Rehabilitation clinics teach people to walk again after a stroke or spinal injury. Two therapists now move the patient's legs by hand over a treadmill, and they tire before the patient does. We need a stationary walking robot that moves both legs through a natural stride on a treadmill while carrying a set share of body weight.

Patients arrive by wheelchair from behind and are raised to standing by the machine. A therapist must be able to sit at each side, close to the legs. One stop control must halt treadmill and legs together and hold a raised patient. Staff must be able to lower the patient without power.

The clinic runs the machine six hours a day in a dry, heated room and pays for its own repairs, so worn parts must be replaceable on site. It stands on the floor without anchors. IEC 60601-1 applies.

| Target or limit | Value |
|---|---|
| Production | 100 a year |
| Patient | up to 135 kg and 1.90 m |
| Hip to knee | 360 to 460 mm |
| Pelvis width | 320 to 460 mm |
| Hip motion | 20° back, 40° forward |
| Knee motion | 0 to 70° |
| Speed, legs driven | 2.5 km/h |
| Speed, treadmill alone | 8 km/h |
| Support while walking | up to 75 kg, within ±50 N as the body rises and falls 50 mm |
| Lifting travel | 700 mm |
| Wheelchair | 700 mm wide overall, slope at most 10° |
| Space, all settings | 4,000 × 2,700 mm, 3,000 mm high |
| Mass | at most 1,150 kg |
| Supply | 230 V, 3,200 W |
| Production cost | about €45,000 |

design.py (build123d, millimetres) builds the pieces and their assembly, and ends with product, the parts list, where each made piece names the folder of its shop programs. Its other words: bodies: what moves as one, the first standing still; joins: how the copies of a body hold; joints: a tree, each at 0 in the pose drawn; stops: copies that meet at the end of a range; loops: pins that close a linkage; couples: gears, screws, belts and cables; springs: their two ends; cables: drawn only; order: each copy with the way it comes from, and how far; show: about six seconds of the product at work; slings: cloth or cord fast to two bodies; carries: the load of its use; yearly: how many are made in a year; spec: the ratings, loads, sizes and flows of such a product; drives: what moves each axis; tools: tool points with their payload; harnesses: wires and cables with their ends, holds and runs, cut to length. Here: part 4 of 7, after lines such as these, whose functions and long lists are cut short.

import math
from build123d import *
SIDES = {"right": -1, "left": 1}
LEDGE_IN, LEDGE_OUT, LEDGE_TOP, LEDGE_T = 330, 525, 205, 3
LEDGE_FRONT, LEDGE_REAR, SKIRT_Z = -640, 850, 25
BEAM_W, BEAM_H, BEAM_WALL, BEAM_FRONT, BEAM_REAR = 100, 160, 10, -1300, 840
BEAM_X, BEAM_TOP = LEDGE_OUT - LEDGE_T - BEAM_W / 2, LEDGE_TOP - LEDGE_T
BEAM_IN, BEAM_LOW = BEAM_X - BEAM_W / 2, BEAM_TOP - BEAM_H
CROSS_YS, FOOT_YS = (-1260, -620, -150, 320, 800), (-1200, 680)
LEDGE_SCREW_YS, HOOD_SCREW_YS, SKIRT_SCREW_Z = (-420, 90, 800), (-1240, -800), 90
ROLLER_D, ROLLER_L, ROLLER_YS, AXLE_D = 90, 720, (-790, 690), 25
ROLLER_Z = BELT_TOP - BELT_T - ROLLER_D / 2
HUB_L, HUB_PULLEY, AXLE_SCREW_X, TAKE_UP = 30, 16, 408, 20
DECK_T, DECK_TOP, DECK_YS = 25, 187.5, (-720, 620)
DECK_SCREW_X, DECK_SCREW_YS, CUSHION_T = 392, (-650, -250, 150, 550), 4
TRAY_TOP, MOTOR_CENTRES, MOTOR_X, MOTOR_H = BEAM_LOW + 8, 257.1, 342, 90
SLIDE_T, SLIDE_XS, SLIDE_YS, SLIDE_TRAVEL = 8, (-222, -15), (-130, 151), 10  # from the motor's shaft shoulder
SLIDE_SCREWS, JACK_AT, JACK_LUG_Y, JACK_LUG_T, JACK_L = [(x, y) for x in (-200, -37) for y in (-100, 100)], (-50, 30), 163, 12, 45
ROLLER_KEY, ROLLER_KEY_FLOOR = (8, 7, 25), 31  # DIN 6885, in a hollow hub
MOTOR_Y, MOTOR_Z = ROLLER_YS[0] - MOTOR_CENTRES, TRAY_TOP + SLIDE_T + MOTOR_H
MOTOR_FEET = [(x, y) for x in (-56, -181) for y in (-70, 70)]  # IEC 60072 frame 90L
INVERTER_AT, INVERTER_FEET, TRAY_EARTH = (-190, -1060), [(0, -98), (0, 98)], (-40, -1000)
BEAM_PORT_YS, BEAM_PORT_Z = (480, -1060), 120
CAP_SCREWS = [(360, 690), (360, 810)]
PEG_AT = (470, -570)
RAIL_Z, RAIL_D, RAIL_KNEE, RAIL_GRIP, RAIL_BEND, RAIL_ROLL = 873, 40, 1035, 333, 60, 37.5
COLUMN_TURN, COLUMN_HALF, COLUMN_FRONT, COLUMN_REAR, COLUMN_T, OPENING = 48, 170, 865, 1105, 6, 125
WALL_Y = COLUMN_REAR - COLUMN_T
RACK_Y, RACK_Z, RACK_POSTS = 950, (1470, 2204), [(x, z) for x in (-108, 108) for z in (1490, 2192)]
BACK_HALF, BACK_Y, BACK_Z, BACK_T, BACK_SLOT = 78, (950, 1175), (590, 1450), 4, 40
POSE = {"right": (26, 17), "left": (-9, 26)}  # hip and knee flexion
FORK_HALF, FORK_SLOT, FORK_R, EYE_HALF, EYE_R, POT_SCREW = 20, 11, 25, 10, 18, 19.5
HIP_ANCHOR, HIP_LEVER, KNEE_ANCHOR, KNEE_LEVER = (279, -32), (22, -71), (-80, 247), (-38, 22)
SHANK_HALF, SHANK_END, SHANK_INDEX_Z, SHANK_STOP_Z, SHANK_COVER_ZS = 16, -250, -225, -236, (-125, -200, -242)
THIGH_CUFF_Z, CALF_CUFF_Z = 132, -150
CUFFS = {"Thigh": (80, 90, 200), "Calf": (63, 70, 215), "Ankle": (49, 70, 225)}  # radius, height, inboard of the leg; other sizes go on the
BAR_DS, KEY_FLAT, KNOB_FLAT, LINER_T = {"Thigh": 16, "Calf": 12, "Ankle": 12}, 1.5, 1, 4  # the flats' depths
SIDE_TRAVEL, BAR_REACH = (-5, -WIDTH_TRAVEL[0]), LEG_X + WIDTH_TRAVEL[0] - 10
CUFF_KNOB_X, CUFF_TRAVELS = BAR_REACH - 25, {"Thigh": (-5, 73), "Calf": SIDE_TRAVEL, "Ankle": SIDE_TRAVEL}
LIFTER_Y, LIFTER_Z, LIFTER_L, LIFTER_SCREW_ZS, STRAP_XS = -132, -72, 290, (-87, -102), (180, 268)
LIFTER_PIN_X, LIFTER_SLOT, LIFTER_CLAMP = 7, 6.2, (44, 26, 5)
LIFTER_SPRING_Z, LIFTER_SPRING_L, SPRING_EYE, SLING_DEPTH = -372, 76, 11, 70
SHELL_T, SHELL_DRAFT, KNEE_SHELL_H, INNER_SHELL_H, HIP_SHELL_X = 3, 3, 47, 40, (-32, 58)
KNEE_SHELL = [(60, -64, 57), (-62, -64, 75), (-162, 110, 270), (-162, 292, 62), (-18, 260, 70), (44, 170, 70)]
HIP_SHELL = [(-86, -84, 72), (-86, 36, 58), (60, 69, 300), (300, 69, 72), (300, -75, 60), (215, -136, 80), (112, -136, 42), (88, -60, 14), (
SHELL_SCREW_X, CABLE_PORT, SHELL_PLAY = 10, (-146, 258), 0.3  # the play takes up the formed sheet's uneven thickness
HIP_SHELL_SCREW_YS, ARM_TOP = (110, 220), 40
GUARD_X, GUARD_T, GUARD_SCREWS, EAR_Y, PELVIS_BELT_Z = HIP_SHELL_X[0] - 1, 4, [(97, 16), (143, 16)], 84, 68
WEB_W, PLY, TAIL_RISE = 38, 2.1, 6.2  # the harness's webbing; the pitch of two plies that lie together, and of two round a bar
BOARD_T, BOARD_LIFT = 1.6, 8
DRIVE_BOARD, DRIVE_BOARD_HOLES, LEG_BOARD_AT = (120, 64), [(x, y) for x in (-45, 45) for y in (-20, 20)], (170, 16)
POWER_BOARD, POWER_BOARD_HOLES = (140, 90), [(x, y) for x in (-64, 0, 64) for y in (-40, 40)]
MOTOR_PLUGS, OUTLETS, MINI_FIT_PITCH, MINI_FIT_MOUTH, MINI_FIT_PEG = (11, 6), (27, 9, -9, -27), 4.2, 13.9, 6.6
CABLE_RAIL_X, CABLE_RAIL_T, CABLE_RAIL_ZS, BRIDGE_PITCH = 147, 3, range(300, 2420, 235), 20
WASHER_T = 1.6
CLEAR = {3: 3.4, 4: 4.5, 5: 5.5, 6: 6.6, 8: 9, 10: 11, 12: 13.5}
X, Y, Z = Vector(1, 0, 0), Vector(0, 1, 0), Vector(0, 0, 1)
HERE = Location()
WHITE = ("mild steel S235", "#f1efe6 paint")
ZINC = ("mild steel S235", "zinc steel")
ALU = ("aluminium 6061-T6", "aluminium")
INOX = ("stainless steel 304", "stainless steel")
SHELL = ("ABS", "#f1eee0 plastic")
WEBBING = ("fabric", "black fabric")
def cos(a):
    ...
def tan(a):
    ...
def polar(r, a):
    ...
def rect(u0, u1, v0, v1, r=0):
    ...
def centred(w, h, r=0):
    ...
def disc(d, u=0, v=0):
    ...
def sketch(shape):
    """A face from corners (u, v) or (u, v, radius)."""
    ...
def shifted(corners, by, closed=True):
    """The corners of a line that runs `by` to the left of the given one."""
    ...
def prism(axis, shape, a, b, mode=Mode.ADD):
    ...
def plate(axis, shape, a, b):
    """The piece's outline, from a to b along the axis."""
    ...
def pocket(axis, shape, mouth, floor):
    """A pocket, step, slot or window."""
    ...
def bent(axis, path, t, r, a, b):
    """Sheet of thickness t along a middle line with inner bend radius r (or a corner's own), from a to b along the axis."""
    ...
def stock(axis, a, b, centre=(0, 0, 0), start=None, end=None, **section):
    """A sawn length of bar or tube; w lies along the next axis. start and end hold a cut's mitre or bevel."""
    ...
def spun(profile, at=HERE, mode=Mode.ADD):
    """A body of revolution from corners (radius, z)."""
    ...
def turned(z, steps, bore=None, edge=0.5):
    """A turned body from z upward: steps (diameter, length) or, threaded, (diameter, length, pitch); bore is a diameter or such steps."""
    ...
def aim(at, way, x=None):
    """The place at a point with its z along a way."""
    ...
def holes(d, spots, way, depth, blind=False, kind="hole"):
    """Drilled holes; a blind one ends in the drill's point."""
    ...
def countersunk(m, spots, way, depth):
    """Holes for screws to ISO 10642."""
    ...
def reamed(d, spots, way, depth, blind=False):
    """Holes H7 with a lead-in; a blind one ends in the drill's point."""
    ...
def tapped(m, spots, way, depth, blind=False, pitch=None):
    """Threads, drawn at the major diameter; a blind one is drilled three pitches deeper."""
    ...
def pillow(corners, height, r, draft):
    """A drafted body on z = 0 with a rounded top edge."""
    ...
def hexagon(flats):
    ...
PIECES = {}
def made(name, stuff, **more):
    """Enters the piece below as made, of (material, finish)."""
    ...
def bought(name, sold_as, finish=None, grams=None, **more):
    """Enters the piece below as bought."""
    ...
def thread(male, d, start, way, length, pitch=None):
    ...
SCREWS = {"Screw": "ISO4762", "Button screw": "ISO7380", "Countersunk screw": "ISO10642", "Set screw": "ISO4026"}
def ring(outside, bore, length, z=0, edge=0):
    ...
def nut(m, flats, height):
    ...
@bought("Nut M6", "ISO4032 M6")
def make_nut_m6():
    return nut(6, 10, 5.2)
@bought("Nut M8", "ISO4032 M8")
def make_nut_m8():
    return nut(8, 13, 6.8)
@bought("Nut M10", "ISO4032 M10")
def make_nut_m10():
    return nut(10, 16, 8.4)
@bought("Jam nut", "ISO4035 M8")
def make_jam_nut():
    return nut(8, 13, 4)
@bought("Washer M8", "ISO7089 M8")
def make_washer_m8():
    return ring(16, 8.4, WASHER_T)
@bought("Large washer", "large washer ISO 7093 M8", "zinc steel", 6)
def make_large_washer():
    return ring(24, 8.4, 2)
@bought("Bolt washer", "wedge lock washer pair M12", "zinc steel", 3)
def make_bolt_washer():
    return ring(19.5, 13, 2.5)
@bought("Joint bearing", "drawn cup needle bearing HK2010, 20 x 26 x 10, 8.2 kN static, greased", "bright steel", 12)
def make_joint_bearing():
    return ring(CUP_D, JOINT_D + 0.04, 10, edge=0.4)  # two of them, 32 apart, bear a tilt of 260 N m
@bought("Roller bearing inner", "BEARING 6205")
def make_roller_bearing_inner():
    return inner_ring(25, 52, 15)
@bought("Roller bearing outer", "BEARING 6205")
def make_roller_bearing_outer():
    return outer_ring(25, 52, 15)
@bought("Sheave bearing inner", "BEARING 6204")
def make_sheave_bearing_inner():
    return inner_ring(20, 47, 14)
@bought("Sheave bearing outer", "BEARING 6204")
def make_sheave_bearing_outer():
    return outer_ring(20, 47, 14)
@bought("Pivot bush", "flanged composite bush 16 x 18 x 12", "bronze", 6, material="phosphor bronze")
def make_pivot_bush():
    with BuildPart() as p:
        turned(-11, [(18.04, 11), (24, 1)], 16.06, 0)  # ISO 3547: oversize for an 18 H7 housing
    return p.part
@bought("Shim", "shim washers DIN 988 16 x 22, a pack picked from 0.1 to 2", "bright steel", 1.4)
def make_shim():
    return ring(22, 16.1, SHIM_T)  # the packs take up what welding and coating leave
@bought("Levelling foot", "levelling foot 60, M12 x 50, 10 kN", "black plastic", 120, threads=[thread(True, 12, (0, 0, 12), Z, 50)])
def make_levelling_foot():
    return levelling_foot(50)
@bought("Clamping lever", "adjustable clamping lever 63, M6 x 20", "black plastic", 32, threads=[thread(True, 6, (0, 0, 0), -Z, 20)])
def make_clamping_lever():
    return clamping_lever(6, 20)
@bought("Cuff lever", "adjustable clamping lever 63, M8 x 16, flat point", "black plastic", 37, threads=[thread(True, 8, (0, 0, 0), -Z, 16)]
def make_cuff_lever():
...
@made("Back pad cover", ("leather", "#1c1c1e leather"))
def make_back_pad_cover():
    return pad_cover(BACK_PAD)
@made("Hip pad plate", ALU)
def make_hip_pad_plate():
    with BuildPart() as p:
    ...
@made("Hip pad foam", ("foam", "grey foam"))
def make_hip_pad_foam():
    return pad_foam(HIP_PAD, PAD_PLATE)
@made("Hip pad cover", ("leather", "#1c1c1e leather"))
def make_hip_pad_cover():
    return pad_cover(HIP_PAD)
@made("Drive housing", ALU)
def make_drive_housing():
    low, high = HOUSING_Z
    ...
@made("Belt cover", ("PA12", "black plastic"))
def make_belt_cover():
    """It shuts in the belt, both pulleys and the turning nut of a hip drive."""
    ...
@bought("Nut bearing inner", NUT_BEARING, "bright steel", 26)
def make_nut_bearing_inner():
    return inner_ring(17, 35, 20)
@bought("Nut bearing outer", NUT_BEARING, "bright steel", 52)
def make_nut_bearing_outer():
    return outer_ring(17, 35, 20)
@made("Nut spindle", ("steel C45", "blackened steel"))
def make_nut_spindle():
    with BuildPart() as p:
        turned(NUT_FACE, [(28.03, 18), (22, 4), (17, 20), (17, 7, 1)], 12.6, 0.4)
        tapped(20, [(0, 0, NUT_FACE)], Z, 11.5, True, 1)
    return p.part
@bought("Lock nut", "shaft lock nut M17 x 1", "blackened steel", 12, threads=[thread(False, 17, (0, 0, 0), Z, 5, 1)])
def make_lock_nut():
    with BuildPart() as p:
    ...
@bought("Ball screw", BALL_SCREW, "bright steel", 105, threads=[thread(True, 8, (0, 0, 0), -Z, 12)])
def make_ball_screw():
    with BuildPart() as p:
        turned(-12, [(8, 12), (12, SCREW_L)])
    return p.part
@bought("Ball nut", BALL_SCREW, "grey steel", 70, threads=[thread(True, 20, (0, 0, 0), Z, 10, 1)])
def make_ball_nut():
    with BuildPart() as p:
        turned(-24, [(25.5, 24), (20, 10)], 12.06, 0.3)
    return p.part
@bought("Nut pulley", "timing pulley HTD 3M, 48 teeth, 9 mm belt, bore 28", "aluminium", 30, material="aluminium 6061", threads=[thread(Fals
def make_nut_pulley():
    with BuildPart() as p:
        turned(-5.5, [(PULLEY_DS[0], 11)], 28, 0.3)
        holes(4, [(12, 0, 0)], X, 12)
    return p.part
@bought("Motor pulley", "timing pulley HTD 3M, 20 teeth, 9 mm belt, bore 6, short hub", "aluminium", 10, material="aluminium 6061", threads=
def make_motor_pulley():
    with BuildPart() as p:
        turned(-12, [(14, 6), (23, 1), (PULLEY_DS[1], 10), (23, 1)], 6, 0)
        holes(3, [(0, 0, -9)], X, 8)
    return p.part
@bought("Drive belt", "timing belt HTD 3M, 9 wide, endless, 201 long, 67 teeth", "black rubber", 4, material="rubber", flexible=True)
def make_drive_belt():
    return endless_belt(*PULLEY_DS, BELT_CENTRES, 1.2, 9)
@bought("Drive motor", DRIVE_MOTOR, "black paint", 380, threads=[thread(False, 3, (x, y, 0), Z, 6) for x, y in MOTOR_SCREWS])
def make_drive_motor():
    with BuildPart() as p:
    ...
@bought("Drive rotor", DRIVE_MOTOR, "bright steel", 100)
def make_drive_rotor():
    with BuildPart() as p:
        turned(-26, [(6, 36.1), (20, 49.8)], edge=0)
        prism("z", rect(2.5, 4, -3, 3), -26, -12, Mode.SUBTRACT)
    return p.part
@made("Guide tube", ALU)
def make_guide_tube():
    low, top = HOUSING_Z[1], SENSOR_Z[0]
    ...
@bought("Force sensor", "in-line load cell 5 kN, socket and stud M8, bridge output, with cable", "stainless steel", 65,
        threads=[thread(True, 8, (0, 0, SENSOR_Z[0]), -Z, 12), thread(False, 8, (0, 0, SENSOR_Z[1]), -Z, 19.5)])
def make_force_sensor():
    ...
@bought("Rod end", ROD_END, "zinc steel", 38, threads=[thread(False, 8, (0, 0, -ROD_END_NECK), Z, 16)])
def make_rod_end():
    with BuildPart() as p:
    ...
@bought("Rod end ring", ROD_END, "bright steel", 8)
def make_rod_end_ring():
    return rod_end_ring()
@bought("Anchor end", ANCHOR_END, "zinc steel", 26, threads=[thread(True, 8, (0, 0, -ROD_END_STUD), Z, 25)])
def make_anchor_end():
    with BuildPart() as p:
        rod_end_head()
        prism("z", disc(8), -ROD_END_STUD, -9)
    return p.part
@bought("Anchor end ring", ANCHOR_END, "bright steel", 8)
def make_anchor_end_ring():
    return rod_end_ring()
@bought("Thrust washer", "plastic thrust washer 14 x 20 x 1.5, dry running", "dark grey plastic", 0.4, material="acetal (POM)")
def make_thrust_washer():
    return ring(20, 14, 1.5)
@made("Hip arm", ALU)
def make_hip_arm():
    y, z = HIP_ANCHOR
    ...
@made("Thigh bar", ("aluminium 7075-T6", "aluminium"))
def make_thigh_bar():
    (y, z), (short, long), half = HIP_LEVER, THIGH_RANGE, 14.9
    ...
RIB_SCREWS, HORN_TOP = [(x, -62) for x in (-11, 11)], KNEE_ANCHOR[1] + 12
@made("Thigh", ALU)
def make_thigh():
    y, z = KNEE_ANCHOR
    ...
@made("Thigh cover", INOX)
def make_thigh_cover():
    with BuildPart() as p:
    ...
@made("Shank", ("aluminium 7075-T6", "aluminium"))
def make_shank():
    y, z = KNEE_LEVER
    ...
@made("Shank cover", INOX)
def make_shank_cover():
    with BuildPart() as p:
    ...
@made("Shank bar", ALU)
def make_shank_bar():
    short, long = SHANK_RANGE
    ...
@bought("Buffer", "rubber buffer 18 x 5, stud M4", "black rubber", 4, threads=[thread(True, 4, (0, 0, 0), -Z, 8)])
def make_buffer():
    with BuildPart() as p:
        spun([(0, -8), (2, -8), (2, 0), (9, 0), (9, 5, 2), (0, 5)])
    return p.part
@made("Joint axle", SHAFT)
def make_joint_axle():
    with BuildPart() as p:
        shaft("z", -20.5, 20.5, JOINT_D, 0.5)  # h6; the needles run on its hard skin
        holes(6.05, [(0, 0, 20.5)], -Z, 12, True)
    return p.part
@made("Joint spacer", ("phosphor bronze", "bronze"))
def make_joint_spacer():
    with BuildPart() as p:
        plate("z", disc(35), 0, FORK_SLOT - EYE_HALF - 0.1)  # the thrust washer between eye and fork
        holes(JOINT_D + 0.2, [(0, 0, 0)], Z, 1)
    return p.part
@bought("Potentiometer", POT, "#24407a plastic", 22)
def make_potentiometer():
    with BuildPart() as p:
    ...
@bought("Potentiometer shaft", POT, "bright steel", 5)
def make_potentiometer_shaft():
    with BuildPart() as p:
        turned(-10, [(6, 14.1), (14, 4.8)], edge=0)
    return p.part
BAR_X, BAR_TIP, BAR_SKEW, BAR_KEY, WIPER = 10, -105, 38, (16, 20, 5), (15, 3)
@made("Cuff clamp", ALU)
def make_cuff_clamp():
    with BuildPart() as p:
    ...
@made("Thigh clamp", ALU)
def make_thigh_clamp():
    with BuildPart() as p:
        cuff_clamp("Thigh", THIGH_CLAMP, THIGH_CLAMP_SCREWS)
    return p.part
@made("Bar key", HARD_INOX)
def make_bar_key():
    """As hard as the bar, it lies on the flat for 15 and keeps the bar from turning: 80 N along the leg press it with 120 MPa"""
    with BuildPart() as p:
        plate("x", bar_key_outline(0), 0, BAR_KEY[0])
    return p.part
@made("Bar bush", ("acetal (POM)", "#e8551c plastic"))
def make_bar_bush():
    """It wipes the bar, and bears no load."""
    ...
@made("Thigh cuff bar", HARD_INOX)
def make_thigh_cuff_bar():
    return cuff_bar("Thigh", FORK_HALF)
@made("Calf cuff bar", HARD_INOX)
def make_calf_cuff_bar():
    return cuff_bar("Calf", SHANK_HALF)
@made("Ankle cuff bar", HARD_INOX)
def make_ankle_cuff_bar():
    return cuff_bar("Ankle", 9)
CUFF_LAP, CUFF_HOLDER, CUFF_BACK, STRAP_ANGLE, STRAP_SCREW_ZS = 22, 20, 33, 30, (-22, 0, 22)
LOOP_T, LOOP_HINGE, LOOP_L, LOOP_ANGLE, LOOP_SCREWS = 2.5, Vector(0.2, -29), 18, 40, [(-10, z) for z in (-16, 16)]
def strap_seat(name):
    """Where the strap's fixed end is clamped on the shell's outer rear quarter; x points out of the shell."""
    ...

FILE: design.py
def cuff(name):
    radius, height, inboard = CUFFS[name]
    r, knob, bore, seat = radius + 2, inboard - CUFF_KNOB_X, BAR_DS[name] + 0.3, Plane(strap_seat(name))
    with BuildPart() as p:
        bent("z", [(-r, -CUFF_LAP), (-r, r), (r, r), (r, -CUFF_LAP)], 4, radius - 3, -height / 2, height / 2)
        prism("x", [(radius + 0.5, -14), (radius + CUFF_BACK, -14, 8), (radius + CUFF_BACK, 14, 8), (radius + 0.5, 14)], -CUFF_HOLDER, knob + CUFF_HOLDER)
        keyed = disc(bore, radius + 16, 0) - sketch(rect(radius, radius + CUFF_BACK, bore / 2 - KEY_FLAT, bore))
        prism("x", keyed.face(), -CUFF_HOLDER, knob + CUFF_HOLDER, Mode.SUBTRACT)
        prism("y", disc(7, knob), radius + CUFF_BACK, radius + 16, Mode.SUBTRACT)
        holes(5, [(-radius - 4, *at) for at in LOOP_SCREWS], X, 4)
        holes(5, [seat.origin + Z * z for z in STRAP_SCREW_ZS], -seat.x_dir, 5)
    return p.part


def cuff_liner(name):
    """Closed-cell foam that wipes clean; it stands over the shell's edges."""
    radius, height, _ = CUFFS[name]
    r, lap = radius - LINER_T / 2, CUFF_LAP + 4
    with BuildPart() as p:
        bent("z", [(-r, -lap), (-r, r), (r, r), (r, -lap)], LINER_T, radius - 3 - LINER_T, -height / 2 - 4, height / 2 + 4)
    return p.part


def cuff_strap(name):
    """Hook-and-loop webbing: it goes round the leg and through the steel loop, and is pressed back on itself, with a tail to spare.
    The lap bears a quarter of the cuff's load: 240 N at the hip's peak on 100 cm2, which hold 800."""
    radius, height, _ = CUFFS[name]
    r, seat, way = radius + 5, Plane(strap_seat(name)), Vector(polar(1, 90 + LOOP_ANGLE))
    turn = LOOP_HINGE - X * (radius + 4) - way * (LOOP_L - 3) - Z.cross(way) * (TAIL_RISE / 2)
    line = [(r, -r - 10, radius - 8), (turn.X + (turn.Y + r + 10) * tan(LOOP_ANGLE), -r - 10, radius - 32), (turn.X, turn.Y)]
    start, tail = wrapped((3, 3), radius + 1, 0, STRAP_ANGLE + 12, 3), wrapped((12, -22), radius - 8 + PLY, -90, 30, 35)
    with BuildPart() as p:
        bent("z", [*start[::-1], *line, *turned_back(line, 1), shifted(line, PLY, False)[1], *tail], 2, 2, 4 - height / 2, height / 2 - 4)
        holes(CLEAR[4], [seat.origin + seat.x_dir * 2 + Z * z for z in STRAP_SCREW_ZS], -seat.x_dir, 2.5)
    return p.part


@made("Strap plate", INOX)
def make_strap_plate():
    with BuildPart() as p:
        plate("x", centred(12, 62, 4), 2, 4)
        holes(CLEAR[4], [(4, 0, z) for z in STRAP_SCREW_ZS], -X, 2)
    return p.part


def strap_loop(name):
    half, hinge = CUFFS[name][1] / 2 + 1, LOOP_HINGE
    with BuildPart() as p:
        path = (Pos(hinge) * Rot(0, 0, LOOP_ANGLE) * (Plane.YZ * sketch(rect(-LOOP_L, 0, -half, half, 4)))).outer_wire()
        sweep(Plane(path @ 0, z_dir=path % 0) * disc(4), path)
        prism("x", [(hinge.Y, -26), (0, -26, 5), (0, 26, 5), (hinge.Y, 26)], -LOOP_T, 0)
        prism("z", disc(5.5, hinge.X, hinge.Y), -26, 26)
        countersunk(4, [(-LOOP_T, *at) for at in LOOP_SCREWS], X, LOOP_T)
    return p.part


@bought("Thigh strap loop", "stainless strap loop 85 on a screw plate, 2 kN", "stainless steel", 52, material="stainless steel 304")
def make_thigh_strap_loop():
    return strap_loop("Thigh")


@bought("Shank strap loop", "stainless strap loop 65 on a screw plate, 2 kN", "stainless steel", 48, material="stainless steel 304")
def make_shank_strap_loop():
    return strap_loop("Calf")


@made("Thigh cuff", ("PA12", "black plastic"))
def make_thigh_cuff():
    return cuff("Thigh")


@made("Calf cuff", ("PA12", "black plastic"))
def make_calf_cuff():
    return cuff("Calf")


@made("Ankle cuff", ("PA12", "black plastic"))
def make_ankle_cuff():
    return cuff("Ankle")


@made("Thigh cuff liner", ("foam", "black foam"))
def make_thigh_cuff_liner():
    return cuff_liner("Thigh")


@made("Calf cuff liner", ("foam", "black foam"))
def make_calf_cuff_liner():
    return cuff_liner("Calf")


@made("Ankle cuff liner", ("foam", "black foam"))
def make_ankle_cuff_liner():
    return cuff_liner("Ankle")


@made("Thigh cuff strap", WEBBING)
def make_thigh_cuff_strap():
    return cuff_strap("Thigh")


@made("Calf cuff strap", WEBBING)
def make_calf_cuff_strap():
    return cuff_strap("Calf")


@made("Ankle cuff strap", WEBBING)
def make_ankle_cuff_strap():
    return cuff_strap("Ankle")


LIFTER_BUFFER = (-78, -95)


@made("Lifter bracket", ALU)
def make_lifter_bracket():
    with BuildPart() as p:
        plate("x", [(-EYE_R, -79), (-EYE_R, -110), (LIFTER_Y, -110, 24), (LIFTER_Y, LIFTER_Z + 11, 2), (LIFTER_Y + 18, LIFTER_Z + 11, 4), (LIFTER_Y + 18, -79, 7)], -14, 14)
        tapped(6, [(0, -EYE_R, z) for z in LIFTER_SCREW_ZS], -Y, 16, True)
        tapped(6, [(LIFTER_PIN_X, LIFTER_Y, LIFTER_Z)], Y, 11, True)
        reamed(5.98, [(-LIFTER_PIN_X, LIFTER_Y, LIFTER_Z)], Y, 10, True)
        tapped(4, [(14, *LIFTER_BUFFER)], -X, 28)
    return p.part


@made("Lifter bar", INOX)
def make_lifter_bar():
    with BuildPart() as p:
        plate("y", rect(-22, LIFTER_L, -11, 11, 6), -3, 3)
        r, (inward, outward) = LIFTER_SLOT / 2, SIDE_TRAVEL
        pocket("y", rect(inward - LIFTER_PIN_X - r, outward + LIFTER_PIN_X + r, -r, r, r), 3, -3)  # it slides on the bracket's pin and screw
        pocket("y", rect(outward + 18, LIFTER_L - 6, -r, r, r), 3, -3)  # the straps go through this one, and can't leave it
    return p.part


@made("Lifter clamp", ALU)
def make_lifter_clamp():
    w, h, t = LIFTER_CLAMP
    with BuildPart() as p:
        plate("y", centred(w, h, 2), -t, 0)
        holes(CLEAR[6], [(s * LIFTER_PIN_X, 0, 0) for s in (-1, 1)], -Y, t)
    return p.part


@made("Lifter strap", WEBBING)
def make_lifter_strap():
    low = LIFTER_SPRING_Z + LIFTER_SPRING_L + SPRING_EYE - LIFTER_Z
    with BuildPart() as p:
        bent("x", [(4.2, -180), (4.2, 1.8 - LIFTER_SLOT / 2), (-4.2, 1.8 - LIFTER_SLOT / 2), *sewn_eye(-4.2, low, 8.4, -1, 30)], 2, 2, -12.5, 12.5)
        narrowed("y", 25, 12, low + 40, low + 10, low - 5)
    return p.part


LIFTER_SPRING = "stainless tension spring 24 x 2.5, 70 free, 1.5 N/mm, with a screwed-in eye and hook"


@bought("Spring eye", LIFTER_SPRING, "stainless steel", 18, material="stainless steel 304")
def make_spring_eye():
    with BuildPart() as p:
        prism("z", disc(19), -7, 0)
        prism("y", [(-9, 0), (9, 0), (9, SPRING_EYE + 5, 4), (-9, SPRING_EYE + 5, 4)], -1.2, 1.2)
        prism("y", rect(-6.5, 6.5, 5, SPRING_EYE + 3, 0.5), -2, 2, Mode.SUBTRACT)
        prism("x", disc(6.4, 0, SPRING_EYE + 4.2), -9, 9)
    return p.part


@bought("Strap buckle", "ladder lock buckle for 25 webbing", "black plastic", 6, material="acetal (POM)")
def make_strap_buckle():
    with BuildPart() as p:
        prism("y", centred(33, 40, 4), -8, 8)
        prism("z", centred(25, 10.4), -20, 20, Mode.SUBTRACT)
        for z in (-14, 3):
            prism("y", rect(-12.5, 12.5, z, z + 11), -8, 8, Mode.SUBTRACT)
    return p.part


@bought("Lifter spring", LIFTER_SPRING, "stainless steel", 58, material="stainless steel 304")
def make_lifter_spring():
    wire, coils = 2.5, 22
    with BuildPart() as p:
        path = Edge.make_helix((LIFTER_SPRING_L - wire) / coils, LIFTER_SPRING_L - wire, (19.04 + wire) / 2, (0, 0, wire / 2))
        sweep(Plane(path @ 0, z_dir=path % 0) * disc(wire), path, is_frenet=True)
    return p.part


@bought("Spring hook", LIFTER_SPRING, "stainless steel", 18, material="stainless steel 304")
def make_spring_hook():
    with BuildPart() as p:
        prism("z", disc(19), -7, 0)
        prism("y", [(-6, 0), (-3, 0), (-3, SPRING_EYE - 1, 1.5), (3, SPRING_EYE - 1, 1.5), (3, 6), (6, 6), (6, SPRING_EYE + 2, 4), (-6, SPRING_EYE + 2, 4)], -1.5, 1.5)
    return p.part


@bought("Sling tab", "sew-on D-ring tab 25", "black plastic", 2, material="PA6")
def make_sling_tab():
    with BuildPart() as p:
        prism("x", [(-12.5, -36, 2), (12.5, -36, 2), (12.5, 4, 10), (-12.5, 4, 10)], -1, 1)
        prism("x", rect(-6, 6, -10, 0, 3), -1, 1, Mode.SUBTRACT)
    return p.part


SLING_HALF = (STRAP_XS[1] - STRAP_XS[0]) / 2 - 2


@made("Foot sling", WEBBING)
def make_foot_sling():
    with BuildPart() as p:
        bent("y", [(-SLING_HALF, -12), (-SLING_HALF, -SLING_DEPTH), (SLING_HALF, -SLING_DEPTH), (SLING_HALF, -12)], 2, 14, -25, 25)
    return p.part


@made("Instep strap", WEBBING)
def make_instep_strap():
    """Hook-and-loop webbing, sewn into the sling. Its two flaps open, and lap over the instep on any girth from 230 to 320."""
    x, low, top, r = SLING_HALF - 2, 2 - SLING_DEPTH, 8, 26
    with BuildPart() as p:
        bent("y", [(x - PLY, -30), (x - PLY, top), (-x, top), (-x, low, 12), (x, low, 12), (x, top + PLY, r + PLY), *wrapped((r + 1 - x, top - r - 1), r + PLY, 90, 30, 6)], 2, r, -25, 25)
    return p.part


HEEL_W, HEEL_X, HEEL_Y, HEEL_Z, HEEL_BUCKLE_Y, HEEL_BUCKLE_BAR = 20, SLING_HALF + 2, 180, -46, 50, 16


@made("Heel strap", WEBBING)
def make_heel_strap():
    """It keeps the sling from working off the toes."""
    x, turn = HEEL_X, HEEL_BUCKLE_Y + HEEL_BUCKLE_BAR - TAIL_RISE / 2
    with BuildPart() as p:
        bent("z", [(-x, -25), (-x, HEEL_Y, 40), (x, HEEL_Y, 40), (x, turn), (x + TAIL_RISE, turn), (x + TAIL_RISE, turn + 55)], 2, 2, -HEEL_W / 2, HEEL_W / 2)
    return p.part


@bought("Heel buckle", "sew-on side release buckle with adjuster for 20 webbing, shut", "black plastic", 8, material="acetal (POM)")
def make_heel_buckle():
    return release_buckle(HEEL_W, HEEL_BUCKLE_BAR, 34)


# ---------------------------------------------------------------- shells, vacuum formed
# A shell is drawn as it lies on its tool: x is the leg's y times `hand`, y is the leg's z, and z points away from the open side.
SCOOP_SCREW, SCOOP_FLOOR = (2, 190), FORK_HALF + SHELL_T
OUTER_DIMPLE, INNER_DIMPLE = (-68, 115), (5, 10)
UPPER_SCOOP, LOWER_SCOOP = rect(-34, 110, 160, 330, 34), rect(-12, 110, 54, 108, 26)


def handed(corners, hand):
    """The corners for a shell of that hand, anticlockwise."""
    out = [(hand * p[0], *p[1:]) for p in corners]
    return out if sum(a[0] * b[1] - a[1] * b[0] for a, b in zip(out, out[1:] + out[:1])) > 0 else out[::-1]


def swelling(corners, hand, base, top, r, draft, inset):
    """A raised form of a shell, or a scoop where top lies under base; inset gives the same on the sheet's inside."""
    if top > base:
        return Pos(0, 0, base) * pillow(shifted(handed(corners, hand), inset / cos(draft)), top - base - inset, r - inset, draft)
    return Pos(0, 0, base) * Rot(0, 180, 0) * pillow(shifted(handed(corners, -hand), -inset / cos(draft)), base - top + inset, r + inset, draft)


def scooped(form, scoop, r):
    """Takes a scoop out of a form, and blends its rim."""
    left = form.cut(scoop).solid()
    return left.fillet(r, [e for e in left.edges() if max(s.shell().distance_to(e @ 0.5) for s in (form, scoop)) < 0.001])


def knee_form(hand, outer, inset=0):
    h = KNEE_SHELL_H if outer else INNER_SHELL_H
    form = scooped(swelling(KNEE_SHELL, hand, 0, h, 24, SHELL_DRAFT, inset), swelling(UPPER_SCOOP, hand, h + 1, SCOOP_FLOOR, 12, 25, inset), 7 - inset)
    if outer:
        form = scooped(form, swelling(LOWER_SCOOP, hand, h + 1, 32, 12, 35, inset), 7 - inset)
        form = form.fuse(swelling(centred(104, 104, 51), hand, 0, h + 5, 16, 4, inset))
    else:
        form = form.fuse(swelling(rect(-98, -42, 70, 200, 27), hand, h - 10, h + 6, 8, 30, inset))
    y, z = OUTER_DIMPLE if outer else INNER_DIMPLE
    return form.cut(swelling(rect(y - 16, y + 16, z - 16, z + 16, 15.5), hand, h + 4, h - 2, 5, 45, inset))


def hip_form(hand, inset=0):
    h = HIP_SHELL_X[1] - HIP_SHELL_X[0]
    form = swelling(HIP_SHELL, hand, 0, h, 26, SHELL_DRAFT, inset).fuse(swelling(rect(-49, 49, -55, 43, 48), hand, h - 10, h + 4, 12, 40, inset))
    return form.cut(swelling(centred(34, 34, 16.5), hand, h + 5, h - 1, 5, 45, inset))


RIB_INSET = SHELL_T + SHELL_PLAY + 16 * tan(SHELL_DRAFT)


def shell_screws(depth):
    """The two rows of screws on the knee shell's front, `depth` under its outline: a point on the seam, and the way in."""
    line, out = [Vector(0, *q[:2]) for q in KNEE_SHELL[1:4]], []
    for a, b, run in ((line[0], line[1], 88), (line[1], line[2], 88)):
        way = (b - a).normalized()
        out.append((a + way * run + way.cross(X) * depth, way.cross(X)))
    return out


def knee_shell(hand, outer):
    with BuildPart() as p:
        add(knee_form(hand, outer))
        add(knee_form(hand, outer, SHELL_T), mode=Mode.SUBTRACT)
        pocket("z", handed(rect(-26, 80, -80, 16, 5.5), hand), 0, SHANK_HALF + 2)  # the shank swings here
        pocket("z", handed(rect(-48, 40, 192, 290, 5.5), hand), 0, FORK_HALF)  # the thigh leaves here
        pocket("z", handed(rect(CABLE_PORT[0] - 9, CABLE_PORT[0] + 9, CABLE_PORT[1] - 9, CABLE_PORT[1] + 9, 7), hand), 0, 8)
        for at, way in shell_screws(-1):
            holes(5, [(hand * at.Y, at.Z, SHELL_SCREW_X)], Vector(hand * way.Y, way.Z), 6)
        holes(5, [(hand * SCOOP_SCREW[0], SCOOP_SCREW[1], SCOOP_FLOOR)], -Z, SHELL_T)
        if outer:
            pocket("z", handed(rect(-40, 40, 196, 290, 5.5), hand), 0, 31)  # round the index plunger and the cable clip
            holes(22, [(0, THIGH_CUFF_Z, KNEE_SHELL_H)], -Z, 5)
            pocket("z", handed(rect(28, 64, THIGH_CUFF_Z - 9, THIGH_CUFF_Z + 9, 5.5), hand), 0, FORK_HALF + BAR_X + 9)  # round the cuff's bar
            for z in (9, 16, 23):
                pocket("y", rect(hand * -128, hand * -84, z - 1.5, z + 1.5, 1.5), 280, 263)  # vents over the motor
    return p.part


@made("Right outer knee shell", SHELL)
def make_right_outer_knee_shell():
    return knee_shell(-1, True)


@made("Right inner knee shell", SHELL)
def make_right_inner_knee_shell():
    return knee_shell(1, False)


@made("Left outer knee shell", SHELL)
def make_left_outer_knee_shell():
    return knee_shell(1, True)


@made("Left inner knee shell", SHELL)
def make_left_inner_knee_shell():
    return knee_shell(-1, False)


RIB_SLANT = Vector(0, -94, HORN_TOP + 1.5), shell_screws(RIB_INSET + 1.5)[1][0] + Z * 18
RIB_NORMAL = (RIB_SLANT[1] - RIB_SLANT[0]).cross(X).normalized()
RIB_GLAND = RIB_SLANT[1] + (RIB_SLANT[0] - RIB_SLANT[1]).normalized() * 32 + RIB_NORMAL * 1.5


@made("Shell rib", ("aluminium 5052-H32", "aluminium"))
def make_shell_rib():
    (low, _), (high, _) = shell_screws(RIB_INSET + 1.5)
    knee = shifted(KNEE_SHELL, -RIB_INSET - 1.5)[2]
    down = (low - Vector(0, *knee[:2])).normalized()
    start, end = low - down * 25, low + down * 14
    with BuildPart() as p:
        bent("x", [(-52, HORN_TOP + 1.5), *((q.Y, q.Z) for q in RIB_SLANT), (high.Y, high.Z - 14), (-134, 90), (start.Y, start.Z), (end.Y, end.Z)], 3, 4, -16, 16)
        holes(CLEAR[4], [(x, y, HORN_TOP) for x, y in RIB_SCREWS], Z, 3)
        pocket("z", rect(-7, 7, KNEE_ANCHOR[0] - 6, KNEE_ANCHOR[0] + 6, 2), HORN_TOP + 3, HORN_TOP)  # clears the head of the knee drive's anchor end
        for at, way in shell_screws(RIB_INSET):
            tapped(4, [at + X * (s * SHELL_SCREW_X) for s in (-1, 1)], way, 3)
        tapped(16, [RIB_GLAND], -RIB_NORMAL, 3, pitch=1.5)
    return p.part


def hip_shell(hand):
    rim = HIP_SHELL_X[0]
    with BuildPart() as p:
        add(hip_form(hand))
        add(hip_form(hand, SHELL_T), mode=Mode.SUBTRACT)
        pocket("z", handed([(-105, -20, 9), (-105, -155, 9), (215, -155, 9), (215, -40, 9), (-50, -40), (-50, -20, 9)], hand), 0, 34 - rim)  # the thigh and its cable swing here
        pocket("z", handed(rect(-105, -50, -45, 12, 9), hand), 0, 47 - rim)  # the knee's cables leave here
        pocket("z", handed(rect(EAR_Y - 22, EAR_Y + 16, PELVIS_BELT_Z - 24, PELVIS_BELT_Z + 24, 9), hand), 0, 6)  # room for the pelvis belt's eye
        holes(5, [(hand * y, HIP_SHELL[3][1], -rim) for y in HIP_SHELL_SCREW_YS], -Y, 6)
    return p.part


@made("Right hip shell", SHELL)
def make_right_hip_shell():
    return hip_shell(-1)


@made("Left hip shell", SHELL)
def make_left_hip_shell():
    return hip_shell(1)


@made("Hip guard", ALU)
def make_hip_guard():
    """It closes the hip shell toward the patient, between the pad and the bracket, and its ear takes the pelvis belt."""
    top, low = PELVIS_BELT_Z + 30, HIP_SHELL[5][1]
    with BuildPart() as p:
        plate("x", [(EAR_Y, top, 6), (EAR_Y, -60, 20), (112, low, 42), (215, low, 30), (215, -8, 4), (156, -8, 4), (156, HIP_SHELL[3][1], 10), (EAR_Y + 25, top, 10)], -GUARD_T / 2, GUARD_T / 2)
        pocket("x", rect(EAR_Y + 6, EAR_Y + 12, PELVIS_BELT_Z - 21, PELVIS_BELT_Z + 21, 2), GUARD_T / 2, -GUARD_T / 2)
        holes(CLEAR[6], [(GUARD_T / 2, *at) for at in GUARD_SCREWS], -X, GUARD_T)
    return p.part


@made("Guard spacer", ALU)
def make_guard_spacer():
    length = -GUARD_X - FORK_HALF
    with BuildPart() as p:
        turned(0, [(18, length)], edge=0.3)
        holes(CLEAR[6], [(0, 0, length)], -Z, length)
    return p.part


# ---------------------------------------------------------------- electrics
CLIP_T, CLIP_LEG, RACK_T = 1.2, 8, 3
MOTOR_SUPPLY, MOTOR_SUPPLY_HOLES = (124, 225, 50), [(x, y) for x in (-25, 25) for y in (-75, 75)]
LOGIC_SUPPLY, LOGIC_SUPPLY_HOLES = (97, 159, 30), [(x, y) for x in (-38.5, 38.5) for y in (-58.5, 58.5)]
COMPUTER, COMPUTER_HOLES, SUPPLY_PITCH = (130, 80, 45), [(x, y) for x in (-50, 50) for y in (-47, 47)], 9.5
ON_RACK = {"motor supply": (-55, 2062), "logic supply": (63, 2029), "power": (0, 1835), "computer": (0, 1720), "winch": (0, 1620), "springs": (0, 1545)}


def circuit_board(size, spots, pegs):
    """pegs: the edge (-1 or 1) and the place along it of the power sockets' snap pegs."""
    with BuildPart() as p:
        plate("z", centred(*size), 0, BOARD_T)
        holes(3.2, [(x, y, 0) for x, y in spots], Z, BOARD_T)
        holes(3, [(s * (size[0] / 2 - MINI_FIT_PEG), y, 0) for s, y in pegs], Z, BOARD_T)
    return p.part


@made("Drive board", ("FR4", "green plastic"))
def make_drive_board():
    return circuit_board(DRIVE_BOARD, DRIVE_BOARD_HOLES, [(-1, -MINI_FIT_PITCH), (-1, MINI_FIT_PITCH), *zip((-1, 1), MOTOR_PLUGS)])


@made("Power board", ("FR4", "green plastic"))
def make_power_board():
    return circuit_board(POWER_BOARD, POWER_BOARD_HOLES, [(1, y + s * MINI_FIT_PITCH) for y in OUTLETS for s in (-1, 1)])


def on_rack(unit, spots, z=0):
    return [(ON_RACK[unit][0] + x, ON_RACK[unit][1] + y, z) for x, y in spots]


@made("Rack plate", ZINC)
def make_rack_plate():
    with BuildPart() as p:
        plate("z", rect(-120, 120, *RACK_Z, 6), -RACK_T, 0)
        holes(CLEAR[6], [(x, z, 0) for x, z in RACK_POSTS], -Z, RACK_T)
        holes(CLEAR[4], on_rack("motor supply", MOTOR_SUPPLY_HOLES), -Z, RACK_T)
        holes(CLEAR[3], on_rack("logic supply", LOGIC_SUPPLY_HOLES), -Z, RACK_T)
        tapped(3, on_rack("computer", COMPUTER_HOLES), -Z, RACK_T)
        tapped(3, on_rack("power", POWER_BOARD_HOLES) + on_rack("winch", DRIVE_BOARD_HOLES) + on_rack("springs", DRIVE_BOARD_HOLES), -Z, RACK_T)
    return p.part


@made("Rack post", WHITE)
def make_rack_post():
    with BuildPart() as p:
        stock("y", RACK_Y + RACK_T, WALL_Y, type="round", d=16)
        tapped(6, [(0, RACK_Y + RACK_T, 0)], Y, 12, True)
    return p.part


def lacing_bar(axis, a, b, first):
    """A strip from a to b with a row of slots; a cable tie goes round each bridge between two of them."""
    edge = [(a, -40), (a + 5, -40), (a + 14, -10), (b - 14, -10), (b - 5, -40), (b, -40)]  # the ends widen for their welds
    with BuildPart() as p:
        plate(axis, edge + [(u, -v) for u, v in edge[::-1]], -CABLE_RAIL_T / 2, CABLE_RAIL_T / 2)
        for u in range(first, int(b) - 9, BRIDGE_PITCH):
            pocket(axis, rect(u - 6, u + 6, -4, 4, 1), CABLE_RAIL_T / 2, -CABLE_RAIL_T / 2)
    return p.part


@made("Cable rail", WHITE)
def make_cable_rail():
    return lacing_bar("x", COLUMN_FRONT + COLUMN_T, WALL_Y, 880)


@made("Post rail", WHITE)
def make_post_rail():
    return lacing_bar("y", BACK_T - BACK_HALF, BACK_HALF - BACK_T, -60)


def power_supply(size, spots, m, depth, fan):
    w, length, h = size
    with BuildPart() as p:
        prism("x", [(-length / 2, 0), (length / 2, 0), (length / 2, h), (17 - length / 2, h), (17 - length / 2, 20), (-length / 2, 20)], -w / 2, w / 2)
        holes(m, [(x, y, 0) for x, y in spots], Z, depth)
        if fan:
            spun([(12, h - 3), (fan / 2, h - 3), (fan / 2, h), (12, h)], Pos(0, length / 4), Mode.SUBTRACT)
        for y in range(-50, 10, 10):
            prism("z", rect(10 - w / 2, w / 2 - 10, y, y + 4), h - 2, h, Mode.SUBTRACT)
    return p.part


@bought("Motor supply", "medical power supply 230 V to 48 V 960 W, 20 A, 60 A for 5 s, with fan and brake chopper", "aluminium", 1500, threads=[thread(False, 4, (x, y, 0), Z, 4) for x, y in MOTOR_SUPPLY_HOLES])
def make_motor_supply():
    return power_supply(MOTOR_SUPPLY, MOTOR_SUPPLY_HOLES, 4, 4, 60)


@bought("Logic supply", "medical power supply 230 V to 24 V 150 W, 6.5 A", "aluminium", 480, threads=[thread(False, 3, (x, y, 0), Z, 3) for x, y in LOGIC_SUPPLY_HOLES])
def make_logic_supply():
    return power_supply(LOGIC_SUPPLY, LOGIC_SUPPLY_HOLES, 3, 3, 0)


@bought("Control computer", "fanless real-time computer 24 V 20 W, two CAN ports, RS-485, watchdog output, Ethernet with power", "black paint", 620)
def make_control_computer():
    w, d, h = COMPUTER
    with BuildPart() as p:
        prism("z", centred(w, d + 28, 4), 0, 2)
        prism("z", centred(w, d, 2), 2, h)
        holes(CLEAR[3], [(x, y, 0) for x, y in COMPUTER_HOLES], Z, 2)
        for x in range(-58, 60, 10):
            prism("y", rect(x, x + 6, h - 8, h), -d, d, Mode.SUBTRACT)
    return p.part


@bought("Transformer", "medical toroidal isolating transformer 230/230 V 3600 VA, potted centre, inrush limiter, thermal fuse", "black plastic", 25000)
def make_transformer():
    with BuildPart() as p:
        r, h = TRANSFORMER
        spun([(4.5, 0), (r, 0, 14), (r, h, 14), (30, h, 10), (30, 65), (4.5, 65)])
    return p.part


@bought("Mains inlet", "medical C20 inlet module with two-pole switch and circuit breaker as its fuse, 250 V 16 A", "black plastic", 60)
def make_mains_inlet():
    with BuildPart() as p:
        prism("z", centred(*INLET, 2), -24, 0)
        prism("z", [(-19, -30), (19, -30), (29, 0, 5), (19, 30), (-19, 30), (-29, 0, 5)], 0, 3)
        prism("z", rect(-14.5, 14.5, -25, -3, 3), -17, 3, Mode.SUBTRACT)
        prism("y", [(-10, 3), (10, 3), (10, 7), (-10, 4)], 8, 20)
        holes(CLEAR[3], [(x, 0, 0) for x in INLET_SCREW_XS], Z, 3)
    return p.part


@bought("Mains terminals", "spring terminal block, 3 poles of 4 entries, 450 V 24 A, screw feet", "grey plastic", 60)
def make_mains_terminals():
    with BuildPart() as p:
        prism("z", centred(30, 116, 3), 0, 3)
        prism("z", centred(30, 88, 2), 3, 24)
        holes(CLEAR[5], [(0, y, 0) for y in TERMINAL_SCREW_YS], Z, 3)
    return p.part


@bought("Earth washer", "contact washer M5", "zinc steel", 0.5)
def make_earth_washer():
    return ring(10, 5.3, 1)


def cable_clip(d):
    x, z = d / 2 + CLIP_LEG, d / 2 + CLIP_T
    with BuildPart() as p:
        prism("y", disc(2 * z, x, z), -5, 5)
        prism("z", [(-5, -5, 4), (x, -5), (x, 5), (-5, 5, 4)], 0, 2 * CLIP_T)
        prism("y", disc(d, x, z), -5, 5, Mode.SUBTRACT)
        holes(4.4, [(0, 0, 0)], Z, 2 * CLIP_T)
    return p.part


@bought("Cable clip 6", "nylon P-clip 6 mm, 10 wide, M4, black", "black plastic", 0.65, material="pa6", flexible=True)
def make_cable_clip_6():
    return cable_clip(6)


@bought("Cable clip 8", "nylon P-clip 8 mm, 10 wide, M4, black", "black plastic", 0.75, material="pa6", flexible=True)
def make_cable_clip_8():
    return cable_clip(8)


@bought("Cable clip 10", "nylon P-clip 10 mm, 10 wide, M4, black", "black plastic", 0.85, material="pa6", flexible=True)
def make_cable_clip_10():
    return cable_clip(10)


@bought("Cable bushing", "push-in nylon cable bushing for a 25 hole", "black plastic", 2, material="pa6")
def make_cable_bushing():
    with BuildPart() as p:
        turned(-11, [(25.1, 11), (29, 2)], 21, 0.8)
    return p.part


def cable_gland(m, cable):
    with BuildPart() as p:
        prism("z", hexagon(m + 3), 0, 5)
        spun([(0, -8), (m / 2, -8), (m / 2, 7), (m / 2 + 1.5, 7), (m / 2 + 1.5, 19, 4), (0, 19)])
        holes(cable + 2, [(0, 0, -8)], Z, 14)
        holes(cable, [(0, 0, 6)], Z, 13)
    return p.part


@bought("Cable gland", "nylon screw gland M16 x 1.5 for tapped walls, shut on 8 mm", "black plastic", 6, threads=[thread(True, 16, (0, 0, 0), -Z, 8, 1.5)])
def make_cable_gland():
    return cable_gland(16, 8)


@bought("Twin gland", "nylon screw gland M16 x 1.5 for tapped walls, shut on two cables, 10 mm", "black plastic", 6, threads=[thread(True, 16, (0, 0, 0), -Z, 8, 1.5)])
def make_twin_gland():
    return cable_gland(16, 10)


@bought("Gland nut", "nylon lock nut M16 x 1.5", "black plastic", 1, threads=[thread(False, 16, (0, 0, 0), Z, 5, 1.5)])
def make_gland_nut():
    return nut(16, 22, 5)


@bought("Small gland", "nylon screw gland M12 x 1.5 for tapped walls, shut on 6 mm", "black plastic", 4, threads=[thread(True, 12, (0, 0, 0), -Z, 8, 1.5)])
def make_small_gland():
    return cable_gland(12, 6)


@bought("Pendant socket", "M12 flange socket, A-coded, 4 pins, 4 A, screw-in M16 x 1.5", "nickel", 22, threads=[thread(True, 16, (0, 0, 0), -Z, 15, 1.5), thread(False, 12, (0, 0, 4), -Z, 9, 1)])
def make_pendant_socket():
    with BuildPart() as p:
        turned(-15, [(16, 15), (20, 4)])
        holes(12, [(0, 0, 4)], -Z, 9)
    return p.part


@bought("Pendant plug", "moulded M12 plug, A-coded, 4 pins, 4 A", "black plastic", 16, threads=[thread(True, 12, (0, 0, 0), -Z, 8, 1)])
def make_pendant_plug():
    with BuildPart() as p:
        turned(-8, [(12, 8), (16, 28), (10, 12)])
    return p.part


PENDANT = "hand pendant with emergency stop, 2 NC, 24 V, on a coiled lead 4 x 0.25"
PENDANT_Y, PENDANT_BOX = 40, (40, 84, 50)
PENDANT_LOW = -RAIL_D / 2 - 1.3 - PENDANT_BOX[2]


@bought("Pendant", PENDANT, "black plastic", 130)
def make_pendant():
    w, d, h = PENDANT_BOX
    with BuildPart() as p:
        prism("z", centred(w, d, 6), PENDANT_LOW, PENDANT_LOW + h)
        fillet(p.faces().sort_by(Axis.Z)[0].edges(), 3)
        spun([(0, 0), (8.05, 0), (8.05, 3), (10.1, 3), (10.1, 10), (0, 10)], Pos(0, -15, PENDANT_LOW), Mode.SUBTRACT)
    return p.part


@bought("Stop button", PENDANT, "#c8281e plastic", 10)
def make_stop_button():
    with BuildPart() as p:
        spun([(0, -16), (15, -16, 4), (15, -4), (8, -4), (8, 3), (10, 3), (10, 6), (0, 6)], Pos(0, -15, PENDANT_LOW))
    return p.part


@bought("Pendant clip", "spring clip for 40 tube, 25 wide, self-adhesive", "#c8281e plastic", 3.5, material="pa6", flexible=True)
def make_pendant_clip():
    r = RAIL_D / 2
    with BuildPart() as p:
        prism("y", disc(RAIL_D + 2.6), 10, 35)
        prism("y", rect(-5, 5, -r - 1.3, -12), 10, 35)
        prism("y", disc(RAIL_D), 10, 35, Mode.SUBTRACT)
        prism("y", rect(-17, 17, 0, RAIL_D), 10, 35, Mode.SUBTRACT)
    return p.part


# ---------------------------------------------------------------- putting it together
PLACES, BODIES, JOINS, ORDER = {}, {"frame": []}, [], []
JOINTS, STOPS, LOOPS, COUPLES, DRIVES, SPRINGS, SLINGS = [], [], [], [], [], [], []

class Bench:
    """Places copies in one frame and on one body, in the order of assembly."""

    def __init__(self, frame=HERE, body="frame", steps=None):
        self.frame, self.body, self.steps = frame, body, [] if steps is None else steps

    def at(self, place=HERE, body=None):
        """The same order of work, seen from another place."""
        return Bench(self.frame * place, body or self.body, self.steps)

    def aside(self, place=HERE, body=None):
        """A group that is built apart."""
        return Bench(self.frame * place, body or self.body)

    def point(self, *p):
        return (self.frame * Pos(Vector(*p))).position

    def way(self, v):
        return self.point(v) - self.frame.position

    def copy(self, piece, at=HERE, body=None):
        PLACES.setdefault(piece, []).append(self.frame * at)
        name = f"{piece}-{len(PLACES[piece])}"
        BODIES.setdefault(body or self.body, []).append(name)
        return name

    def step(self, names, out):
        """out: the move that takes the copies off their place, several such moves, or a word for what is fitted in place."""
        if isinstance(out, str):
            self.steps.append({"put": names, "in_place": out})
        elif isinstance(out, list):
            self.steps.append({"put": names, "path": [self.way(v) for v in out]})
        else:
            self.steps.append({"put": names, "from": self.way(out.normalized()), "travel": out.length} if self.steps else {"put": names})

    def put(self, piece, at=HERE, out=Z * 100, body=None, **joins):
        name = self.copy(piece, at, body)
        self.step([name], out)
        join(name, **joins)
        return name

    def unit(self, parts, at, out):
        """The parts {piece: body} of one bought unit."""
        names = [self.copy(piece, at, body) for piece, body in parts.items()]
        self.step(names, out)
        return names

    def screws(self, m, length, spots, way, kind="Screw", body=None, then=None):
        piece = f"{kind} M{m}x{length}"
        bought(piece, f"{SCREWS[kind]} M{m}x{length}")
        names = [self.copy(piece, aim(p, -way), body) for p in spots]
        self.step(names, -way * (length + 4) if then is None else [-way * (length + 4), *then])
        return names

    def buttons(self, m, length, spots, way, then=None):
        return self.screws(m, length, spots, way, "Button screw", then=then)

    def grubs(self, m, length, tips, way, body=None):
        return self.screws(m, length, [Vector(p) - way * length for p in tips], way, "Set screw", body)

    def dowel(self, d, length, middle, way, body=None, then=None, **joins):
        if f"Dowel {d}x{length}" not in PIECES:
            bought(f"Dowel {d}x{length}", f"ISO2338 {d}x{length}")
        out = -way * (length + 15) if then is None else [-way * (length + 1), *then]
        return self.put(f"Dowel {d}x{length}", aim(Vector(middle) - way * (length / 2), way), out, body, **joins)

    def take(self, name, group, out):
        self.steps.append({"group": name, "steps": group.steps})
        self.step(["@" + name], out)

    def end(self, copy, by, at, out, row=None, **more):
        """Where a cable ends on a bought unit."""
        return {"on": copy, "by": by, "at": self.point(at), "out": self.way(Vector(out).normalized()), **({"row": self.way(row)} if row else {}), **more}

    def clip(self, d, screw, normal, toward, length=10):
        """A P-clip under a screw, with its cable on the side `toward`. It gives the hold."""
        seat = self.at(aim(screw, normal, toward))
        name = seat.put(f"Cable clip {d}", out=Z * 15)
        seat.buttons(4, length, [(0, 0, 2 * CLIP_T)], -Z)
        return {"by": name, "at": seat.point(d / 2 + CLIP_LEG, 0, d / 2 + CLIP_T), "along": seat.way(Y)}

    def gland(self, at, out, piece="Cable gland"):
        return {"by": self.put(piece, aim(at, out), out * 20), "at": self.point(Vector(at) + out * 12), "along": self.way(out)}

    def joint(self, name, kind, on, moves, at, axis, span=None, **more):
        JOINTS.append({"name": name, "type": kind, "on": on, "moves": moves, "at": self.point(at), "axis": self.way(axis), **({"range": list(span)} if span else {}), **more})

    def setting(self, name, moves, at, axis, span, screw, bar, key=None, **more):
        """A slide that a screw holds. Its key, or else the screw itself, lies on a flat and stops at the flat's ends."""
        self.joint(name, "slide", self.body, moves, at, axis, span, holds_by=[screw, bar], **more)
        stops(name, span, key or screw, bar)


def join(name, **joins):
    for kind, others in joins.items():
        JOINS.extend([name, other, kind] for other in ([others] if isinstance(others, str) else others))


def stops(joint, span, *between):
    STOPS.extend({"joint": joint, "at": end, "between": list(between)} for end in span)


def around(span, value):
    return [span[0] - value, span[1] - value]


def posed(hips, knees):
    """The joint values for these flexions of the right and left hip and knee."""
    return {f"{side} {joint}": angles[k] - POSE[side][j] for k, side in enumerate(SIDES) for j, (joint, angles) in enumerate((("hip", hips), ("knee", knees)))}


def fit_plunger(b, name, at, way, holed, kind="Plunger", stroke=PLUNGER_STROKE):
    """An index plunger that points along `way` into the piece `holed`."""
    body, pin = b.unit({f"{kind} body": b.body, f"{kind} pin": name}, aim(at, -way), -way * 30)
    b.joint(name, "slide", b.body, name, at, -way, (0, stroke), holds_by=[body, pin])
    stops(name, (0, stroke), body, pin)
    return dict(after={name: stroke}, holds_by=[pin, holed])


def fit_roller(b, name, y, driven):
    r = b.aside(Pos(0, y, ROLLER_Z), name)
    tube, pulley = r.put("Roller tube"), None
    hubs = [r.put("Driven hub" if driven and s > 0 else "Roller hub", aim(X * (s * ROLLER_L / 2), X * s, Z), X * s * 40, weld=tube) for s in (-1, 1)]
    axle = r.put("Roller axle", out=X * 900, body="frame")
    for s, hub in zip((-1, 1), hubs):
        inner, outer = r.unit({"Roller bearing inner": "frame", "Roller bearing outer": name}, aim(X * (s * (ROLLER_L / 2 + HUB_L - 15)), X * s), X * s * 70)
        join(inner, press=axle)
        join(outer, press=hub)
    if driven:
        r.put("Roller key", aim(X * (ROLLER_L / 2), X, Z), Z * 30)
        pulley = r.put("Roller pulley", aim(X * DRIVE_X, X, Z), X * 80)
        r.grubs(6, 10, [(DRIVE_X, 0, ROLLER_KEY_FLOOR + ROLLER_KEY[1])], -Z)  # it bears on the key
    b.take(name, r, Z * 150)
    b.joint(name, "hinge", "frame", name, (0, y, ROLLER_Z), -X)
    return tube, pulley


DRIVE_X = ROLLER_L / 2 + HUB_PULLEY


def fit_treadmill_motor(m):
    """The pulley is drawn on and the slide bolted under the feet at the bench. It gives the motor and its pulley."""
    g, floor = m.aside(), -MOTOR_H - SLIDE_T
    g.put("Motor slide", Pos(0, 0, floor))
    motor = g.unit({"Treadmill motor": "frame", "Treadmill motor shaft": "treadmill rotor"}, HERE, Z * 100)
    g.screws(8, 30, [(x, y, floor) for x, y in MOTOR_FEET], Z, "Countersunk screw")
    for x, y in MOTOR_FEET:
        for piece, z in (("Washer M8", 10), ("Nut M8", 10 + WASHER_T)):
            g.put(piece, Pos(x, y, z - MOTOR_H), [Z * 13, Y * math.copysign(30, y)])
    pinion = g.put("Treadmill pulley", aim((DRIVE_X - MOTOR_X, 0, 0), X, Z), X * 60, "treadmill rotor", press=motor[1])
    m.take("treadmill motor", g, Z * 200)
    m.step([m.copy("Washer M8", Pos(x, y, -MOTOR_H)) for x, y in SLIDE_SCREWS], Z * 20)
    m.screws(8, 20, [(x, y, WASHER_T - MOTOR_H) for x, y in SLIDE_SCREWS], -Z)
    jack = m.at(aim((JACK_AT[0], 0, floor + JACK_AT[1]), Y, X))
    jack.put("Nut M10", Pos(0, 0, JACK_LUG_Y + JACK_LUG_T), -Y * 80)
    jack.put("Jack screw", Pos(0, 0, SLIDE_YS[1] + JACK_L), Z * 40)
    return motor, pinion


def build_treadmill(b):
    weldment, rail_top = b.aside(), DECK_TOP - DECK_T - CUSHION_T
    beams = {-1: weldment.put("Right beam", Pos(-BEAM_X, 0))}
    members = [weldment.put("Cross member", Pos(0, y, BEAM_LOW + 20), weld=beams[-1]) for y in CROSS_YS]
    beams[1] = weldment.put("Left beam", Pos(BEAM_X, 0), X * 100, weld=members)
    tray = weldment.put("Motor tray", out=Z * 200, weld=members[:2])
    weldment.put("Jack lug", Pos(MOTOR_X + JACK_AT[0], MOTOR_Y + JACK_LUG_Y + JACK_LUG_T / 2, TRAY_TOP), weld=tray)
    for s, beam in beams.items():
        weldment.put("Deck rail", Pos(s * DECK_SCREW_X, 0, rail_top), weld=beam)
        weldment.put("Axle bracket", Pos(s * AXLE_SCREW_X, ROLLER_YS[0] - AXLE_D / 2, ROLLER_Z), weld=beam)
        weldment.put("Axle bracket", Pos(s * AXLE_SCREW_X, ROLLER_YS[1] + AXLE_D / 2 + TAKE_UP, ROLLER_Z) * Rot(0, 0, 180), weld=beam)
    b.take("base", weldment, Z * 100)
    for s, y in zip((-1, 1), BEAM_PORT_YS):
        b.put("Cable bushing", aim((s * BEAM_W / 2 - BEAM_X, y, BEAM_PORT_Z), X * s), X * s * 30, press=beams[-1])
    b.step([b.copy("Levelling foot", Pos(s * BEAM_X, y)) for s in (-1, 1) for y in FOOT_YS], -Z * 40)
    m = b.at(Pos(MOTOR_X, MOTOR_Y, MOTOR_Z))
    motor, pinion = fit_treadmill_motor(m)
    front, pulley = fit_roller(b, "front roller", ROLLER_YS[0], True)
    rear, _ = fit_roller(b, "rear roller", ROLLER_YS[1], False)
    b.screws(10, 35, [(s * AXLE_SCREW_X, ROLLER_YS[0] - AXLE_D / 2 - 8, ROLLER_Z) for s in (-1, 1)], Y)
    b.step([b.copy("Nut M10", aim((s * AXLE_SCREW_X, ROLLER_YS[1] + AXLE_D / 2 + TAKE_UP, ROLLER_Z), -Y)) for s in (-1, 1)], Z * 80)
    b.step([b.copy("Tension screw", aim((s * AXLE_SCREW_X, ROLLER_YS[1] + AXLE_D / 2 + TAKE_UP + 8, ROLLER_Z), Y, Z)) for s in (-1, 1)], Y * 59)  # its nut is locked on it as a thrust collar
    b.step([b.copy("Deck cushion", Pos(s * DECK_SCREW_X, 0, rail_top)) for s in (-1, 1)], Z * 80)
    b.put("Deck", Pos(0, 0, DECK_TOP))  # its top is waxed for the belt
    b.screws(8, 40, [(s * DECK_SCREW_X, y, DECK_TOP) for s in (-1, 1) for y in DECK_SCREW_YS], -Z)
    # The belts are endless. This one is laid in slack and the rollers and the deck are fed through it; the toothed ones go on with their pulleys
    belt = b.put("Running belt", aim((0, ROLLER_YS[0], ROLLER_Z), X, Y), "wound")
    hub = Vector(DRIVE_X, ROLLER_YS[0], ROLLER_Z)
    drive_belt = b.put("Treadmill drive belt", aim(hub, X, m.point(DRIVE_X - MOTOR_X, 0, 0) - hub), "wound")
    m.joint("treadmill rotor", "hinge", "frame", "treadmill rotor", (0, 0, 0), -X)
    COUPLES.append({"follows": "treadmill rotor", "drive": "front roller", "between": [pinion, pulley], "belt": drive_belt})
    COUPLES.append({"follows": "rear roller", "drive": "front roller", "between": [rear, front], "belt": belt})
    DRIVES.append({"joint": "front roller", "by": motor, "rated": 24, "peak": 36, "speed": 3400})
    b.put("Inverter", Pos(*INVERTER_AT, TRAY_TOP), Z * 200)
    b.screws(5, 12, [(INVERTER_AT[0] + x, INVERTER_AT[1] + y, TRAY_TOP + 4) for x, y in INVERTER_FEET], -Z)
    for name, s in SIDES.items():
        cover, turn = b.aside(), Rot(0, 0, 90 - 90 * s)
        sheet = cover.put(f"{name.title()} ledge")
        cover.put("Ledge end", Pos(0, LEDGE_REAR - LEDGE_T / 2) * turn, Y * 30, weld=sheet)
        b.take(f"{name} ledge", cover, Z * 220)
        b.buttons(6, 12, [(s * LEDGE_OUT, y, SKIRT_SCREW_Z) for y in LEDGE_SCREW_YS], X * -s)
        b.put("Roller cap", Pos(0, 0, LEDGE_TOP + 4) * Rot(0, 90 - 90 * s, 0))
        b.buttons(3, 12, [(s * x, y, LEDGE_TOP + 8) for x, y in CAP_SCREWS], -Z)
        b.put("Peg ring", Pos(s * PEG_AT[0], PEG_AT[1], LEDGE_TOP))
        b.put("Ledge peg", Pos(s * PEG_AT[0], PEG_AT[1], LEDGE_TOP + 2))
